Subject: Hippo push puppet

Hello,

We supply shops that sell traditional toys, and we need a hippo push puppet. It is a small animal standing on a round base. Press up under the base with your thumb and it flops; let go and it jumps up again. It is for children from three years. We expect to sell 30,000 a year.

A small hand has to close round the base, so keep that to 50 mm across. The toy must stand no taller than 105 mm, to fit our display box, and weigh no more than 50 g. Parents will play with it too, so a thumb 25 mm wide has to fit. A full press should need no more than 10 N.

Pressed straight, the body should lean over by at least 30 degrees, however the toy is held. Pressed to one side, only that side should give way. It must stand up again unaided, and keep its pose while it is carried about. Please plan for 20,000 presses. The toy will move between dry heated rooms and damp ones, and must not stick.

It has to meet EN 71-1 and EN 71-3. Our test house will pull the ears and the snout with 90 N, push an ear sideways with 50 N and twist it with 0.34 N m. It will pull the tail with 70 N, and press under the base with 100 N. Our shops won't take moulded plastic.

We have a general toy workshop with turning, milling, sawing, sanding, laser cutting, printing, gluing and painting. Outside suppliers provide metal parts, wire goods, textiles, fasteners and packaging.

Could you send us a design?

Kind regards

---

**What the toy has to do**

It must be stiff at rest and limp when pressed. I hang the figure on taut strings that a sprung button pulls down. Pressing the button slackens them.

**Design decisions**

1. **A 45 mm base in beech.** Beech turns cleanly, takes paint and is heavy enough to flop. With this base the toy stands 93 mm to the top of the higher ear and weighs about 40 g. Scaled up to the 50 mm limit it would weigh 40 × (50/45)³ = 55 g, which is too much.

2. **One ball per leg.** Each leg is a domed foot and a 12 mm ball. A second ball would add 11.8 mm and bring the toy to 105 mm, with nothing left for tolerance. The feet stand on centres of 24 by 21 mm, inside the edge of the base.

3. **Two loops of string.** Four separate strings would need four anchors in the figure and four lengths to set. Instead, each loop of 0.5 mm braided polyester serves two legs.
   - The fore loop runs up through both fore legs and the neck, and is knotted in the head.
   - The hind loop is knotted in the rump, because one hind leg couldn't go slack alone if the string slid there. The 2.6 mm knot fits the 3.5 mm tail hole but can't pass the 1.5 mm leg holes.
   - Both are tied under the button, where they can be reached last, and glued fast in its grooves, so that no string slips from one side to the other.

4. **The spring stands inside the strings.** A spring round them would need an inside diameter above 33.4 mm to clear the roof holes. With 0.9 mm wire it would be 35.2 mm outside, in a 36 mm bore, with no room for a seat wall. An 18 mm spring sits in 19 mm seats in the button and the roof.
   - Its rate is 70,000 × 0.9⁴ / (8 × 17.1³ × 3.5) = 0.33 N/mm.
   - Its free length is 32 mm. At 18 mm it gives 4.6 N, and at 8 mm 7.9 N.
   - Its solid length is about 5.9 mm, so 2 mm remains.

5. **A 10 mm stroke sets the height of the base.** This is 2.5 mm of recess, 11.5 mm of button, 10 mm of stroke and 5 mm of roof, 29 mm in all. At full stroke the rim of the button's cup meets the roof. The skirt stays 1 mm short of it, so a straight press doesn't pinch the strings. Each run gains about 9 mm, as the slanted distance from button to roof hole falls from 11.1 to 2.1 mm.

6. **The button's skirt is a slice of a ball.** It must tilt to free one side only. A plain cylinder 35 mm across and 10.5 mm high would jam in the 36 mm bore at about 7 degrees, since 35 cos 7° + 10.5 sin 7° = 36. The crowned skirt tilts until it meets the roof, at 21 to 25 degrees. Beech swells by up to 0.4 % for each 1 % of moisture, so 4 % adds 0.6 mm to the button, of the 1 mm of play.

7. **Shallow seats hold the pose.** The 4.6 N gives each run about 1.2 N.
   - The head's ball sits in a countersink 5 mm across. Two runs hold it with 2.3 N × 2.5 mm = 5.8 N mm, while its own weight turns it with about 0.4 N mm.
   - The leg balls sit in 3 mm seats in the body, and each leans on the 4.5 mm rim of its foot.
   - All the seats are shallow, so that the balls roll out once the strings are slack.

8. **The head is set turned 53 degrees to the side.** The leg balls are 22 mm apart lengthways but only 15 mm across. The weight of the muzzle therefore acts where the body tips most easily.

9. **Head and muzzle are two pieces.** In a single piece, the string's knot would have to show on the outside. Here a socket 7.5 mm deep takes a 4 mm tenon and leaves 3.5 mm for a 2.6 mm knot, which can't pass the 1.5 mm hole.

10. **Ears on flat tenons.** Under the 0.34 N m twist, a round 4 mm peg would see 16 × 340 / (π × 4³) = 27 MPa of shear. Beech bears 10 to 14. A tenon of 7 by 4 mm would still see about 340 / (0.24 × 7 × 4²) = 13 MPa, and weaker ears would break. Ear and tenon are therefore 6 mm thick, for 340 / (0.22 × 7 × 6²) = 6.1 MPa. The grain runs along the tenon, because the 50 N side push bends it to about 9 MPa. Beech bears about 100 along the grain but only 7 to 10 across it.

11. **The tail hangs on the hind string.** Three cotton cords are folded round it in the rump, inside its knot, and their six ends are glued into a turned tip. A pull on the tail therefore goes into string, not into glue in the body.

**Making the pieces**

At 30,000 toys a year, automatic turning from dried rod suits every wooden piece but the ears.

- **Base:** turned and hollowed, faced on top in a second chucking, string holes drilled in a jig, painted.
- **Button:** turned, then grooves and string holes milled and drilled; tumbled and left unpainted.
- **Feet and leg balls:** turned, drilled and parted off; tumbled and painted. The foot's parted face is its sole.
- **Body:** turned, with six cross holes drilled in a jig. They enter square to the surface, so the drill doesn't wander.
- **Head and muzzle:** turned. The head then gets its string hole in a jig and two milled mortises. The joint rims stay crisp, so that the seam closes.
- **Ears:** milled from strip, turned over, faced and rounded. The tenons stay bare for glue.
- **Tail tip:** turned and blind-drilled, then painted on a peg that keeps the hole bare.
- **Bought:** stainless steel springs with closed ends, polyester braid and cotton cord.

**Stringing it from the head down**

1. Glue the ears into the head, and the tail cords into their tip.
2. Knot the fore string in its middle, draw its ends out through the throat, and glue the muzzle in over the knot.
3. Thread the fore ends through the neck and out of the fore leg holes. Pass the hind string through the tail's loops and knot it over them in its middle, then draw its ends down and out of the hind leg holes.
4. Thread on the balls, the feet and the base.
5. Put in the spring and thread on the button. Hold it level in a fixture, 2.5 mm inside the rim.
6. Tie each loop in its groove, try the action, then glue strings and knots fast along the grooves and trim the ends.

**Check against the brief**

| Target | Verdict |
|---|---|
| Base 50 mm at most | Met: 45 |
| Height 105 mm at most | Met: 93 |
| Mass 50 g at most | Met: about 40 |
| Room for a 25 mm thumb | Met: 36 mm bore |
| Full press 10 N at most | Met: 7.9 N |
| Body leans 30 degrees, however held | Missed in at least one pose. With a hind string free to slide, I estimate 58 degrees or more upright, but only about 26 when held leaning forward with the head turned straight ahead. With the string knotted in the rump, the hind legs can't lend each other slack, so the lean can only be less. The stroke must grow until every pose gives 30, by an amount to be worked out. Each millimetre adds one to the height and 0.33 N to the press, so the 10 N limit allows 6. To be tested |
| One side gives way alone | To be tested. The knots in head and rump can't pass their 1.5 mm holes, and glue holds the strings in the button's grooves, so each leg can go slack alone. The button tilts 21 degrees or more. With the strings 19 mm apart across it, the pressed side's rise at least 19 × sin 21° = 6.8 mm, while the other side's stay taut |
| Stands up unaided, keeps its pose | To be tested. The seats hold the standing head with 5.8 N mm against 0.4, but jolts aren't worked out, and friction may leave the body up to 5 degrees off |
| 20,000 presses | To be tested. Spring stress is about 500 MPa; chafing of the string is the risk, and a full tilt toward one leg can pinch it against the roof. A notch in the top of the skirt must clear each string there; it isn't drawn yet |
| Doesn't stick when damp | To be tested. A 4 % rise in moisture leaves 0.4 mm of play, even if the bore doesn't grow |
| 90 N on ears and snout | Missed in the worst case. Glue carries about 1 MPa; each fore run carries 45 N, but with the string held fast in head and button one could carry up to 90 N, against some 80 N at a knot. The fore string must therefore become 0.6 mm braid, which would bear some 80 × (0.6/0.5)² = 115 N there, and then be tested. The model still has 0.5 mm, and can't be released with it |
| Ear: 50 N sideways | Missed for now. 9 MPa along the grain is safe, but I estimate up to 7 MPa across it at the mortise's rim, where beech bears 7 to 10. The ear must stand out less, by an amount to be worked out. Its blend already ends at the head, so it can't simply sink deeper and has to be drawn anew. The model below lacks this and the longer stroke, and both hold up its release |
| Ear: 0.34 N m twist | To be tested. The 6 mm tenon sees 6.1 MPa, where beech bears 10 to 14 |
| Tail: 70 N | To be tested. Glue in the tip carries 1.4 MPa; each hind run carries 35 N, but with the string knotted in the rump one could carry up to 70 N, against some 80 N at a knot |
| 100 N press | To be tested, also off centre. A straight press bends the roof to about 3.6 MPa, against 7 to 10 |
| EN 71-1, EN 71-3 | To be tested; because of the small pieces, the box carries a warning for under-threes |
| No moulded plastic | Met; the braid is the only synthetic piece |

design.py (build123d, millimetres) builds the pieces and their assembly, and ends with product, the parts list, where each made piece names the folder of its shop programs. Its other words: bodies: what moves as one, the first standing still; joins: how the copies of a body hold; joints: a tree, each at 0 in the pose drawn; stops: copies that meet at the end of a range; couples: gears, screws, belts and cables; springs: their two ends; cables: drawn only; order: each copy with the way it comes from, and how far; show: about six seconds of the product at work; yearly: how many are made in a year; spec: the ratings, loads, sizes and flows of such a product.

FILE: design.py
"""Push puppet: a hippo of turned beech beads, strung on a sprung button in its base."""
from math import hypot, radians, sqrt, tan

from build123d import *


# Base
BASE_D, BASE_H = 45, 29
TOP_EDGE, RIM_EDGE = 1.5, 2.5
CAVITY_D, CAVITY_DEPTH, MOUTH_EDGE = 36, 24, 0.5
SEAT_D, SEAT_DEPTH = 19, 1.5  # the spring's seats in button and roof, and the depth of the roof's
HOLE_D, HOLE_SINK = 1.5, 3  # all string holes but the neck's: narrow, to stop the knots and draw the beads into line

# Button, spring and strings
BUTTON_D, SKIRT_H = 35, 10.5  # its rim is a slice of a ball, which tilts in the bore and can't wedge
BUTTON_Z = 2.5  # a fixture holds it at this depth while the strings are tied under it
STROKE = 10
CUP_D, CUP_FLOOR = 23, 5  # holds the spring; its rim meets the roof at full stroke and leaves the strings free
ANCHOR_X, ANCHOR_Y = 10.5, 9.5  # where the strings pass the button
GROOVE_W, GROOVE_DEPTH = 2, 2.5  # two across the thumb face, which sink the strings and their knots
SPRING_D, WIRE_D, COILS, SPRING_FREE = 18, 0.9, 3.5, 32  # 4.6 N at rest, 7.9 N pressed
LINE_D = 0.5  # braided polyester that bears 130 N, so limp that the figure's own weight bends it
REEF_D, STOPPER_D = 1.6, 2.6  # the knots under the button, and those in head and rump

# Legs
FOOT_X, FOOT_Y = 12, 10.5
FOOT_D, FOOT_RISE, FOOT_EDGE, FOOT_SINK = 12, 1, 0.5, 4.5  # a dome on a short cylinder
BEAD_X, BEAD_Y = 11, 7.5
BEAD_D, BEAD_FLAT = 12, 2

# Body
BODY_D, BODY_L, WAIST_D = 22.5, 37.5, 21.5
DOCK_D, WELL_LEAN = 3.5, 5  # the tail hole, and how far it and the neck hole lean outward
NECK_D = 2  # close round the two fore strings, so that they draw the head back into its seat
WELL_PAST, DRILL_POINT = 1, 118  # each goes past the middle, where two leg holes meet it
HIP_SINK, NECK_SINK = 3, 5  # shallow seats, which leg beads and head roll out of when the strings are slack

# Head. The muzzle plugs the socket that holds the knot of the fore strings.
HEAD_D, MUZZLE_D, MUZZLE_OUT, BLEND_R = 21.5, 21, 13, 5
DROOP = 16  # of the muzzle, below level
HEAD_TURN, HEAD_TILT = 53, 4  # as it is set in its seat
SOCKET_D, SOCKET_DEPTH, TENON_L, TENON_EDGE = 7.5, 7.5, 4, 0.5
THROAT_SINK = 2
EAR_D, EAR_T, EAR_EDGE, EAR_OUT, EAR_SPREAD = 9, 6, 1, 14, 44
EAR_TENON_W = 7
MORTISE_DEPTH = 5  # keys the glued tenon in the head
EAR_BLEND = 2.5  # the round corner that the cutter leaves between disc and tenon
GLUE_GAP = 0.1

# Tail
TIP_D, TIP_L, TIP_SHOULDER, TIP_MOUTH, TIP_END_R, TIP_TAPER = 5.5, 11, 3.5, 3.2, 1.7, 20
TIP_X, TIP_Z = 22, 47
TIP_BORE, TIP_DEPTH = 2, 8  # left bare of paint; the six cord ends are twisted together and glued in it
CORD_D = 0.6
BOWS = [(15.5, 14.5, 24, 0), (14.5, 13.5, 22, 1), (13, 12.5, 21.5, -0.5),  # each strand: crest x and z, flank x, y
        (14.5, 11, 21, -1), (13.5, 12, 20.5, 0.5), (12.5, 11, 20, -0.5)]

PLAY = 0.03


def other_side(diagonal, *sides):
    return sqrt(diagonal**2 - sum(side**2 for side in sides))


def nested(d1, d2, rim):
    """Distance between the centres of two balls, one of which lies in a countersink in the other."""
    return other_side(d1 / 2, rim / 2) + other_side(d2 / 2, rim / 2) + PLAY


def sink_for(rim, d):
    """The 90 degree countersink, measured at the top of a ball, that leaves a rim of this size."""
    return rim + d - other_side(d, rim)


def mouth(centre, way, d):
    """Where a radial hole enters a ball; z points out of the wood."""
    return Plane(Vector(centre) + Vector(way).normalized() * d / 2, z_dir=way)


SPRING_Z = BUTTON_Z + CUP_FLOOR
SPRING_L = CAVITY_DEPTH + SEAT_DEPTH - SPRING_Z
BUTTON_H = CAVITY_DEPTH - STROKE - BUTTON_Z
FOOT_H = FOOT_RISE + other_side(FOOT_D / 2, FOOT_SINK / 2)
BEAD_L = other_side(BEAD_D, BEAD_FLAT)
# Each bead leans inward, on the rim of its foot's countersink.
BEAD_Z = BASE_H + FOOT_H + other_side(BEAD_D / 2 + PLAY, hypot(FOOT_X - BEAD_X, FOOT_Y - BEAD_Y) - FOOT_SINK / 2)
LOBE_X = (BODY_L - BODY_D) / 2
HIP_DROP = other_side(nested(BODY_D, BEAD_D, HIP_SINK), BEAD_X - LOBE_X, BEAD_Y)
BODY_Z = BEAD_Z + HIP_DROP
WELL_DEPTH = BODY_D / 2 + WELL_PAST
THROAT_L = (HEAD_D - SOCKET_D) / 2
EAR_RISE = EAR_OUT - HEAD_D / 2 + MORTISE_DEPTH - GLUE_GAP  # from the end of its tenon to its centre
# The blend touches both balls; head and muzzle meet where it is narrowest.
JOINT_Z = (MUZZLE_OUT**2 + (HEAD_D / 2 + BLEND_R) ** 2 - (MUZZLE_D / 2 + BLEND_R) ** 2) / (2 * MUZZLE_OUT)
JOINT_R = other_side(HEAD_D / 2 + BLEND_R, JOINT_Z) - BLEND_R

UP, DOWN = Vector(0, 0, 1), Vector(0, 0, -1)
UPRIGHT = (Align.CENTER, Align.CENTER, Align.MIN)
LEGS = {"left fore": (-1, -1), "right fore": (-1, 1), "left hind": (1, -1), "right hind": (1, 1)}  # signs of x and y

# Holes in the body, whose axis is x
HIPS = [mouth((i * LOBE_X, 0, 0), (i * (BEAD_X - LOBE_X), j * BEAD_Y, -HIP_DROP), BODY_D) for i, j in LEGS.values()]
NECK, DOCK = (mouth((i * LOBE_X, 0, 0), UP.rotate(Axis.Y, i * WELL_LEAN), BODY_D) for i in (-1, 1))
# Holes in the head, whose axis z runs along the muzzle
CROWN = Rot(0, 90 + DROOP, 0)
THROAT, *EAR_SEATS = (Plane(CROWN * Rot(a, 0, 0) * Pos(0, 0, HEAD_D / 2)) for a in (180, EAR_SPREAD, -EAR_SPREAD))


def make_base():
    with BuildPart() as base:
        Cylinder(BASE_D / 2, BASE_H, align=UPRIGHT)
        fillet(base.faces().sort_by(Axis.Z)[-1].edges(), TOP_EDGE)
        fillet(base.faces().sort_by(Axis.Z)[0].edges(), RIM_EDGE)
        Hole(CAVITY_D / 2, CAVITY_DEPTH)
        chamfer(base.faces().sort_by(Axis.Z)[0].inner_wires()[0].edges(), MOUTH_EDGE)
        Hole(SEAT_D / 2, CAVITY_DEPTH + SEAT_DEPTH)
        with Locations((0, 0, BASE_H)), GridLocations(2 * FOOT_X, 2 * FOOT_Y, 2, 2):
            CounterSinkHole(HOLE_D / 2, HOLE_SINK / 2, counter_sink_angle=90)
    return base.part


def make_button():
    with BuildPart() as button:
        with BuildSketch(Plane.XZ):
            with Locations((0, SKIRT_H / 2)):
                Circle(BUTTON_D / 2)
            Rectangle(BUTTON_D, SKIRT_H, align=Align.MIN, mode=Mode.INTERSECT)
        revolve(axis=Axis.Z)
        Cylinder(CUP_D / 2, BUTTON_H, align=UPRIGHT)
        with Locations((0, 0, BUTTON_H)):
            Hole(SEAT_D / 2, BUTTON_H - CUP_FLOOR)
        with BuildSketch(), GridLocations(2 * ANCHOR_X, 0, 2, 1):
            SlotCenterToCenter(2 * ANCHOR_Y, GROOVE_W, rotation=90)
        extrude(amount=GROOVE_DEPTH, mode=Mode.SUBTRACT)
        with GridLocations(2 * ANCHOR_X, 2 * ANCHOR_Y, 2, 2):
            Hole(HOLE_D / 2)
    return button.part


def make_spring():
    with BuildPart() as spring:
        with BuildSketch():
            Circle(SPRING_D / 2)
            Circle(SPRING_D / 2 - WIRE_D, mode=Mode.SUBTRACT)
        extrude(amount=SPRING_L)
    return spring.part


def make_foot():
    with BuildPart() as foot:
        Cylinder(FOOT_D / 2, FOOT_RISE, align=UPRIGHT)
        fillet(foot.faces().sort_by(Axis.Z)[0].edges(), FOOT_EDGE)
        with Locations((0, 0, FOOT_RISE)):
            Sphere(FOOT_D / 2, arc_size1=0, align=UPRIGHT)
        with Locations((0, 0, FOOT_RISE + FOOT_D / 2)):
            CounterSinkHole(HOLE_D / 2, sink_for(FOOT_SINK, FOOT_D) / 2, counter_sink_angle=90)
    return foot.part


def make_leg_bead():
    with BuildPart() as bead:
        Sphere(BEAD_D / 2)
        Box(BEAD_D, BEAD_D, BEAD_L, mode=Mode.INTERSECT)
        Hole(HOLE_D / 2)
    return bead.part


def make_body():
    sag = (BODY_D - WAIST_D) / 2
    waist_r = (LOBE_X**2 + sag**2) / (2 * sag) - BODY_D / 2
    touch = Vector(LOBE_X, 0) + Vector(-LOBE_X, WAIST_D / 2 + waist_r).normalized() * BODY_D / 2
    with BuildPart() as body:
        with BuildSketch():
            with BuildLine():
                waist = ThreePointArc((-touch.X, touch.Y), (0, WAIST_D / 2), touch)
                rump = TangentArc(touch, (BODY_L / 2, 0), tangent=waist % 1)
                mirror(rump, Plane.YZ)
                Line((-BODY_L / 2, 0), (BODY_L / 2, 0))
            make_face()
        revolve(axis=Axis.X)
        with Locations(*HIPS):
            CounterSinkHole(HOLE_D / 2, sink_for(HIP_SINK, BODY_D) / 2, BODY_D / 2, 90)
        with Locations(NECK):
            CounterSinkHole(NECK_D / 2, sink_for(NECK_SINK, BODY_D) / 2, WELL_DEPTH, 90)
        with Locations(DOCK):
            Hole(DOCK_D / 2, WELL_DEPTH)
        for well, d in ((NECK, NECK_D), (DOCK, DOCK_D)):
            with Locations(well.offset(-WELL_DEPTH)):
                Cone(0, d / 2, d / 2 / tan(radians(DRILL_POINT / 2)), align=(Align.CENTER, Align.CENTER, Align.MAX), mode=Mode.SUBTRACT)
    return body.part


def blended_ball(d, pole_z, joint_z):
    """Half section of a ball that runs out, through the blend, to the joint of head and muzzle."""
    touch = Vector(JOINT_R + BLEND_R, joint_z).normalized() * d / 2
    with BuildSketch(Plane.XZ) as section:
        with BuildLine():
            ball = TangentArc((0, pole_z), touch, tangent=(1, 0))
            TangentArc(touch, (JOINT_R, joint_z), tangent=ball % 1)
            Polyline((JOINT_R, joint_z), (0, joint_z), (0, pole_z))
        make_face()
    return section.sketch


def make_head():
    with BuildPart() as head:
        revolve(blended_ball(HEAD_D, -HEAD_D / 2, JOINT_Z), Axis.Z)
        with Locations((0, 0, JOINT_Z)):
            Hole(SOCKET_D / 2, SOCKET_DEPTH)
        with Locations(THROAT):
            CounterSinkHole(HOLE_D / 2, THROAT_SINK / 2, THROAT_L + 1, 90)
        with BuildSketch(*EAR_SEATS):
            RectangleRounded(EAR_T + GLUE_GAP, EAR_TENON_W + GLUE_GAP, EAR_EDGE + GLUE_GAP / 2)
        extrude(amount=-MORTISE_DEPTH, mode=Mode.SUBTRACT)
    return head.part


def make_muzzle():
    with BuildPart() as muzzle:
        revolve(blended_ball(MUZZLE_D, MUZZLE_D / 2, JOINT_Z - MUZZLE_OUT), Axis.Z)
        with BuildSketch(Plane.XY.offset(JOINT_Z - MUZZLE_OUT)):
            Circle((SOCKET_D - GLUE_GAP) / 2)
        extrude(amount=-TENON_L)
        chamfer(muzzle.faces().sort_by(Axis.Z)[0].edges(), TENON_EDGE)
    return muzzle.part


def make_ear():
    with BuildPart() as ear:
        with BuildSketch(Plane.YZ) as outline:
            Circle(EAR_D / 2)
            Rectangle(EAR_TENON_W, EAR_RISE, align=(Align.CENTER, Align.MAX))
            fillet(outline.vertices().group_by(Axis.Y)[1], EAR_BLEND)
        extrude(amount=EAR_T / 2, both=True)
        fillet(ear.faces().filter_by(Axis.X).edges() - ear.faces().sort_by(Axis.Z)[0].edges(), EAR_EDGE)
    return ear.part


def make_tail_tip():
    end = Vector(0, TIP_END_R - TIP_L) + Vector(TIP_END_R, 0).rotate(Axis.Z, -TIP_TAPER)
    with BuildPart() as tip:
        with BuildSketch(Plane.XZ):
            with BuildLine():
                TangentArc((TIP_D / 2, -TIP_SHOULDER), (TIP_MOUTH / 2, 0), tangent=(0, 1))
                TangentArc((TIP_D / 2, -TIP_SHOULDER), end, tangent=(0, -1))
                TangentArc((0, -TIP_L), end, tangent=(1, 0))
                Polyline((0, -TIP_L), (0, 0), (TIP_MOUTH / 2, 0))
            make_face()
        revolve(axis=Axis.Z)
        Hole(TIP_BORE / 2, TIP_DEPTH)
    return tip.part


# Places in the standing figure
FEET = [Vector(i * FOOT_X, j * FOOT_Y, BASE_H) for i, j in LEGS.values()]
BEADS = [Plane((i * BEAD_X, j * BEAD_Y, BEAD_Z), z_dir=-hip.z_dir) for (i, j), hip in zip(LEGS.values(), HIPS)]
BODY_AT = Pos(0, 0, BODY_Z)
HEAD_CENTRE = Vector(-LOBE_X, 0, BODY_Z) + NECK.z_dir * (nested(BODY_D, HEAD_D, NECK_SINK) + PLAY)
HEAD_AT = Pos(HEAD_CENTRE) * Rot(0, 0, HEAD_TURN) * Rot(HEAD_TILT, 0, 0) * CROWN.inverse()
EARS = [HEAD_AT * seat.offset(EAR_OUT - HEAD_D / 2).location for seat in EAR_SEATS]

ORANGE, WHITE, GREEN = "#e8541a paint", "#efebe6 paint", "#6a9c68 paint"
BRAID, COTTON = "#e8e8e4 fabric", "#e0506a fabric"
FINISHES = {"Base": GREEN, "Button": "beech", "Foot": ORANGE, "Leg bead": ORANGE, "Body": ORANGE, "Head": ORANGE,
            "Muzzle": WHITE, "Ear": WHITE, "Tail tip": ORANGE}
ANCHORS = [Plane((i * ANCHOR_X, j * ANCHOR_Y, BUTTON_Z + GROOVE_DEPTH)) for i, j in LEGS.values()]
NECK_AT, DOCK_AT, THROAT_AT = Plane(BODY_AT * NECK.location), Plane(BODY_AT * DOCK.location), Plane(HEAD_AT * THROAT.location)


FALL = {"left fore ankle": Vector(-44, 15, 0), "right fore ankle": Vector(-43, 22, 0), "left hind ankle": Vector(-32, 22, 0),
        "right hind ankle": Vector(-11, 13, 0), "hip": Vector(70, -30, -19), "nod": Vector(25, 0, 0)}


def on(body, plane, offset, way=1):
    """A point of a string, on the axis of a hole."""
    return [body, plane.offset(offset).origin, plane.z_dir * way]


def doubled(name, d, finish, up, down):
    """One length that runs up one way, turns back, and comes down another."""
    return {"name": name, "d": d, "finish": finish, "through": up + [[body, point, -way] for body, point, way in reversed(down)]}


def run(leg, anchor, foot, bead):
    """From the knot under the button through roof, foot and bead to the middle of the body; a fore one goes on into the head."""
    side = Vector(0, LEGS[leg][1], 0)
    groove = anchor.offset(-LINE_D).origin
    points = [["button", groove - side * (ANCHOR_Y - REEF_D / 2), side], ["button", groove - side * LINE_D, side],
              on("button", anchor, LINE_D), on("button", anchor, SKIRT_H - GROOVE_DEPTH),
              on("base", Plane(foot), CAVITY_DEPTH - BASE_H), on(f"{leg} foot", Plane(foot), FOOT_H - 1),
              on(f"{leg} leg", bead, -BEAD_L / 2), on(f"{leg} leg", bead, BEAD_L / 2),
              on("body", bead, BEAD_D / 2 + 1), on("body", bead, nested(BODY_D, BEAD_D, HIP_SINK) - LINE_D)]
    neck = [on("body", NECK_AT, -NECK_SINK / 2), on("head", THROAT_AT, -1, -1), on("head", THROAT_AT, -THROAT_L - 1, -1)]
    return points + [[body, point + side * LINE_D / 2, way] for body, point, way in neck if "fore" in leg]


def knot(body, d, plane):
    return {"name": f"knot in the {body}", "d": d, "finish": BRAID, "through": [on(body, plane, -d / 2), on(body, plane, d / 2)]}


def strand(side, crest_x, crest_z, flank_x, y):
    """Of the tail: out of the tip, over in a loose bow, and down into the rump, under the bight of the hind string."""
    tip, well = Plane((TIP_X + side * CORD_D / 2, y / 2, TIP_Z)), DOCK_AT.shift_origin(DOCK_AT.from_local_coords((side * CORD_D, y / 2)))
    return [on("tail", tip, CORD_D - TIP_DEPTH), on("tail", tip, 0),
            ["body", Vector(flank_x, y, BODY_Z + 2), Vector(-0.2, 0, 1)], ["body", Vector(crest_x, y, BODY_Z + crest_z), Vector(-1, 0, 0.2)],
            ["body", well.origin, Vector(-0.6, 0, -1)], on("body", well, -WELL_DEPTH, -1)]


def strung(name, carrier, body, at):
    """A piece that only the strings and friction hold on the one under it."""
    return {"name": name, "type": "hinge", "on": carrier, "moves": body, "at": at, "axis": FALL.get(name, UP).normalized(), "slack": True}


# Two strings, each a loop whose ends are tied together in a groove of the button, last of all, and glued fast along it.
# Stopper knots, in the head and in the rump, keep them from sliding, so that each leg can go slack alone.
RUNS = list(map(run, LEGS, ANCHORS, FEET, BEADS))
STRINGS = [doubled("fore string", LINE_D, BRAID, *RUNS[:2]), doubled("hind string", LINE_D, BRAID, *RUNS[2:]),
           knot("head", STOPPER_D, THROAT_AT.offset(-THROAT_L - STOPPER_D / 2)),
           knot("body", STOPPER_D, DOCK_AT.offset(STOPPER_D / 2 - WELL_DEPTH)),
           *[knot("button", REEF_D, Plane((i * ANCHOR_X, 0, BUTTON_Z + GROOVE_DEPTH - REEF_D / 2), z_dir=(0, 1, 0))) for i in (-1, 1)]]
# Three cords, each folded round the hind string, which holds the tail in the rump
TAIL = [doubled("tail cord", CORD_D, COTTON, strand(-1, *over), strand(1, *under)) for over, under in zip(BOWS[:3], BOWS[3:])]

if __name__ == "__main__":
    foot, bead, ear = make_foot(), make_leg_bead(), make_ear()
    assembly = Compound(children=[
        Location() * make_base(),  # Base-1
        Pos(0, 0, BUTTON_Z) * make_button(),  # Button-1
        Pos(0, 0, SPRING_Z) * make_spring(),  # Spring-1
        *[Pos(place) * foot for place in FEET],  # Foot
        *[place.location * bead for place in BEADS],  # Leg bead
        BODY_AT * make_body(),  # Body-1
        HEAD_AT * make_head(),  # Head-1
        HEAD_AT * Pos(0, 0, MUZZLE_OUT) * make_muzzle(),  # Muzzle-1
        *[place * ear for place in EARS],  # Ear
        Pos(TIP_X, 0, TIP_Z) * make_tail_tip(),  # Tail tip-1
    ])

product = {
    "name": "Wooden push puppet, hippo",
    "yearly": 30000,
    "pieces": {**{name: {"folder": name.lower().replace(" ", "_"), "material": "beech", "finish": finish} for name, finish in FINISHES.items()},
               "Spring": {"folder": "spring", "material": "stainless steel 304", "finish": "stainless steel"}},
    "bodies": {"base": ["Base-1"], "button": ["Button-1"], "body": ["Body-1"], "tail": ["Tail tip-1"],
               "head": ["Head-1", "Muzzle-1", "Ear-1", "Ear-2"],
               **{f"{leg} foot": [f"Foot-{n}"] for n, leg in enumerate(LEGS, 1)},
               **{f"{leg} leg": [f"Leg bead-{n}"] for n, leg in enumerate(LEGS, 1)}},
    "joins": [[piece, "Head-1", "glue"] for piece in ("Muzzle-1", "Ear-1", "Ear-2")],
    "joints": [
        # The button also tilts any way, up to 25 degrees, where its skirt meets the roof, and then slackens one side only
        {"name": "press", "type": "slide", "on": "base", "moves": "button", "at": (0, 0, BUTTON_Z), "axis": UP, "range": [0, STROKE]},
        # A foot also slides and tips on its string
        *[strung(f"{leg} swivel", "base", f"{leg} foot", foot) for leg, foot in zip(LEGS, FEET)],
        # A bead rolls any way over its foot, which carries it
        *[strung(f"{leg} ankle", "base", f"{leg} leg", foot + UP * FOOT_RISE / 2) for leg, foot in zip(LEGS, FEET)],
        # The body rests on all four beads and can fall any way off them
        strung("hip", "left hind leg", "body", BEADS[2].origin),
        # The head lolls any way, and can be turned in its seat, where friction keeps it
        strung("nod", "body", "head", NECK_AT.offset(-NECK_SINK).origin - Vector(0, NECK_SINK / 2, 0)),
        # The tip dangles on the whole length of its cord
        {**strung("wag", "body", "tail", (TIP_X, 0, BODY_Z)), "type": "ball"}],
    "stops": [{"joint": "press", "at": STROKE, "between": ["Button-1", "Base-1"]}],
    # A string only pulls: the button pays it out, weight makes the fall, and the spring hauls it back; fixed ratios
    "couples": [{"follows": joint, "drive": "press", "ratio": turn.length / STROKE, "cable": True} for joint, turn in FALL.items()],
    "springs": [{"copy": "Spring-1", "from": ["button", (0, 0, SPRING_Z)], "to": ["base", (0, 0, SPRING_Z + SPRING_L)]}],
    "cables": STRINGS + TAIL,

    # It is strung from the head down: the fore string is knotted in the head before the muzzle goes on, the hind one is
    # laid in the rump with the tail on it, and both are tied under the button at the end; cables have no step
    "order": [{"put": ["Head-1"]},
              *[{"put": [f"Ear-{n}"], "from": Plane(place).z_dir, "travel": 10} for n, place in enumerate(EARS, 1)],
              {"put": ["Muzzle-1"], "from": Plane(HEAD_AT).z_dir, "travel": 15},
              {"put": ["Body-1"], "from": DOWN, "travel": 20},
              {"put": ["Tail tip-1"], "from": DOWN, "travel": TIP_DEPTH},
              {"put": [f"Leg bead-{n}" for n in range(1, 5)], "from": DOWN, "travel": 15},
              {"put": [f"Foot-{n}" for n in range(1, 5)], "from": DOWN, "travel": 15},
              {"put": ["Base-1"], "from": DOWN, "travel": 20},
              {"put": ["Spring-1"], "from": DOWN, "travel": 30},
              {"put": ["Button-1"], "from": DOWN, "travel": 20}],
    "show": [{"move": {"press": STROKE, "wag.lean": 35}, "seconds": 1.5},
             {"move": {"press": 0, "wag.lean": -15}, "seconds": 0.7},
             {"move": {"press": STROKE / 2, "wag.lean": 20}, "seconds": 0.8},
             {"move": {"press": 0, "wag.lean": -10}, "seconds": 0.6},
             {"move": {"press": STROKE, "wag.lean": 35}, "seconds": 1.4},
             {"move": {"press": 0, "wag.lean": 0}, "seconds": 1}],
    "spec": {"size": [None, BASE_D, None], "grams": 40,
             "loads": [{"joint": "press", "newtons": 100}, {"on": "Tail tip-1", "newtons": 70, "way": DOWN},
                       {"on": "Ear-1", "newtons": 50, "way": Plane(EARS[0]).x_dir, "at": Plane(EARS[0]).offset(EAR_D / 2 - EAR_EDGE).origin},
                       {"on": "Ear-2", "newtons": 90, "way": Plane(EARS[1]).z_dir, "at": EARS[1].position}],
             "work": [{"drive": "press", "by": "finger", "out": "left fore ankle", "travel": FALL["left fore ankle"].length}]},
}
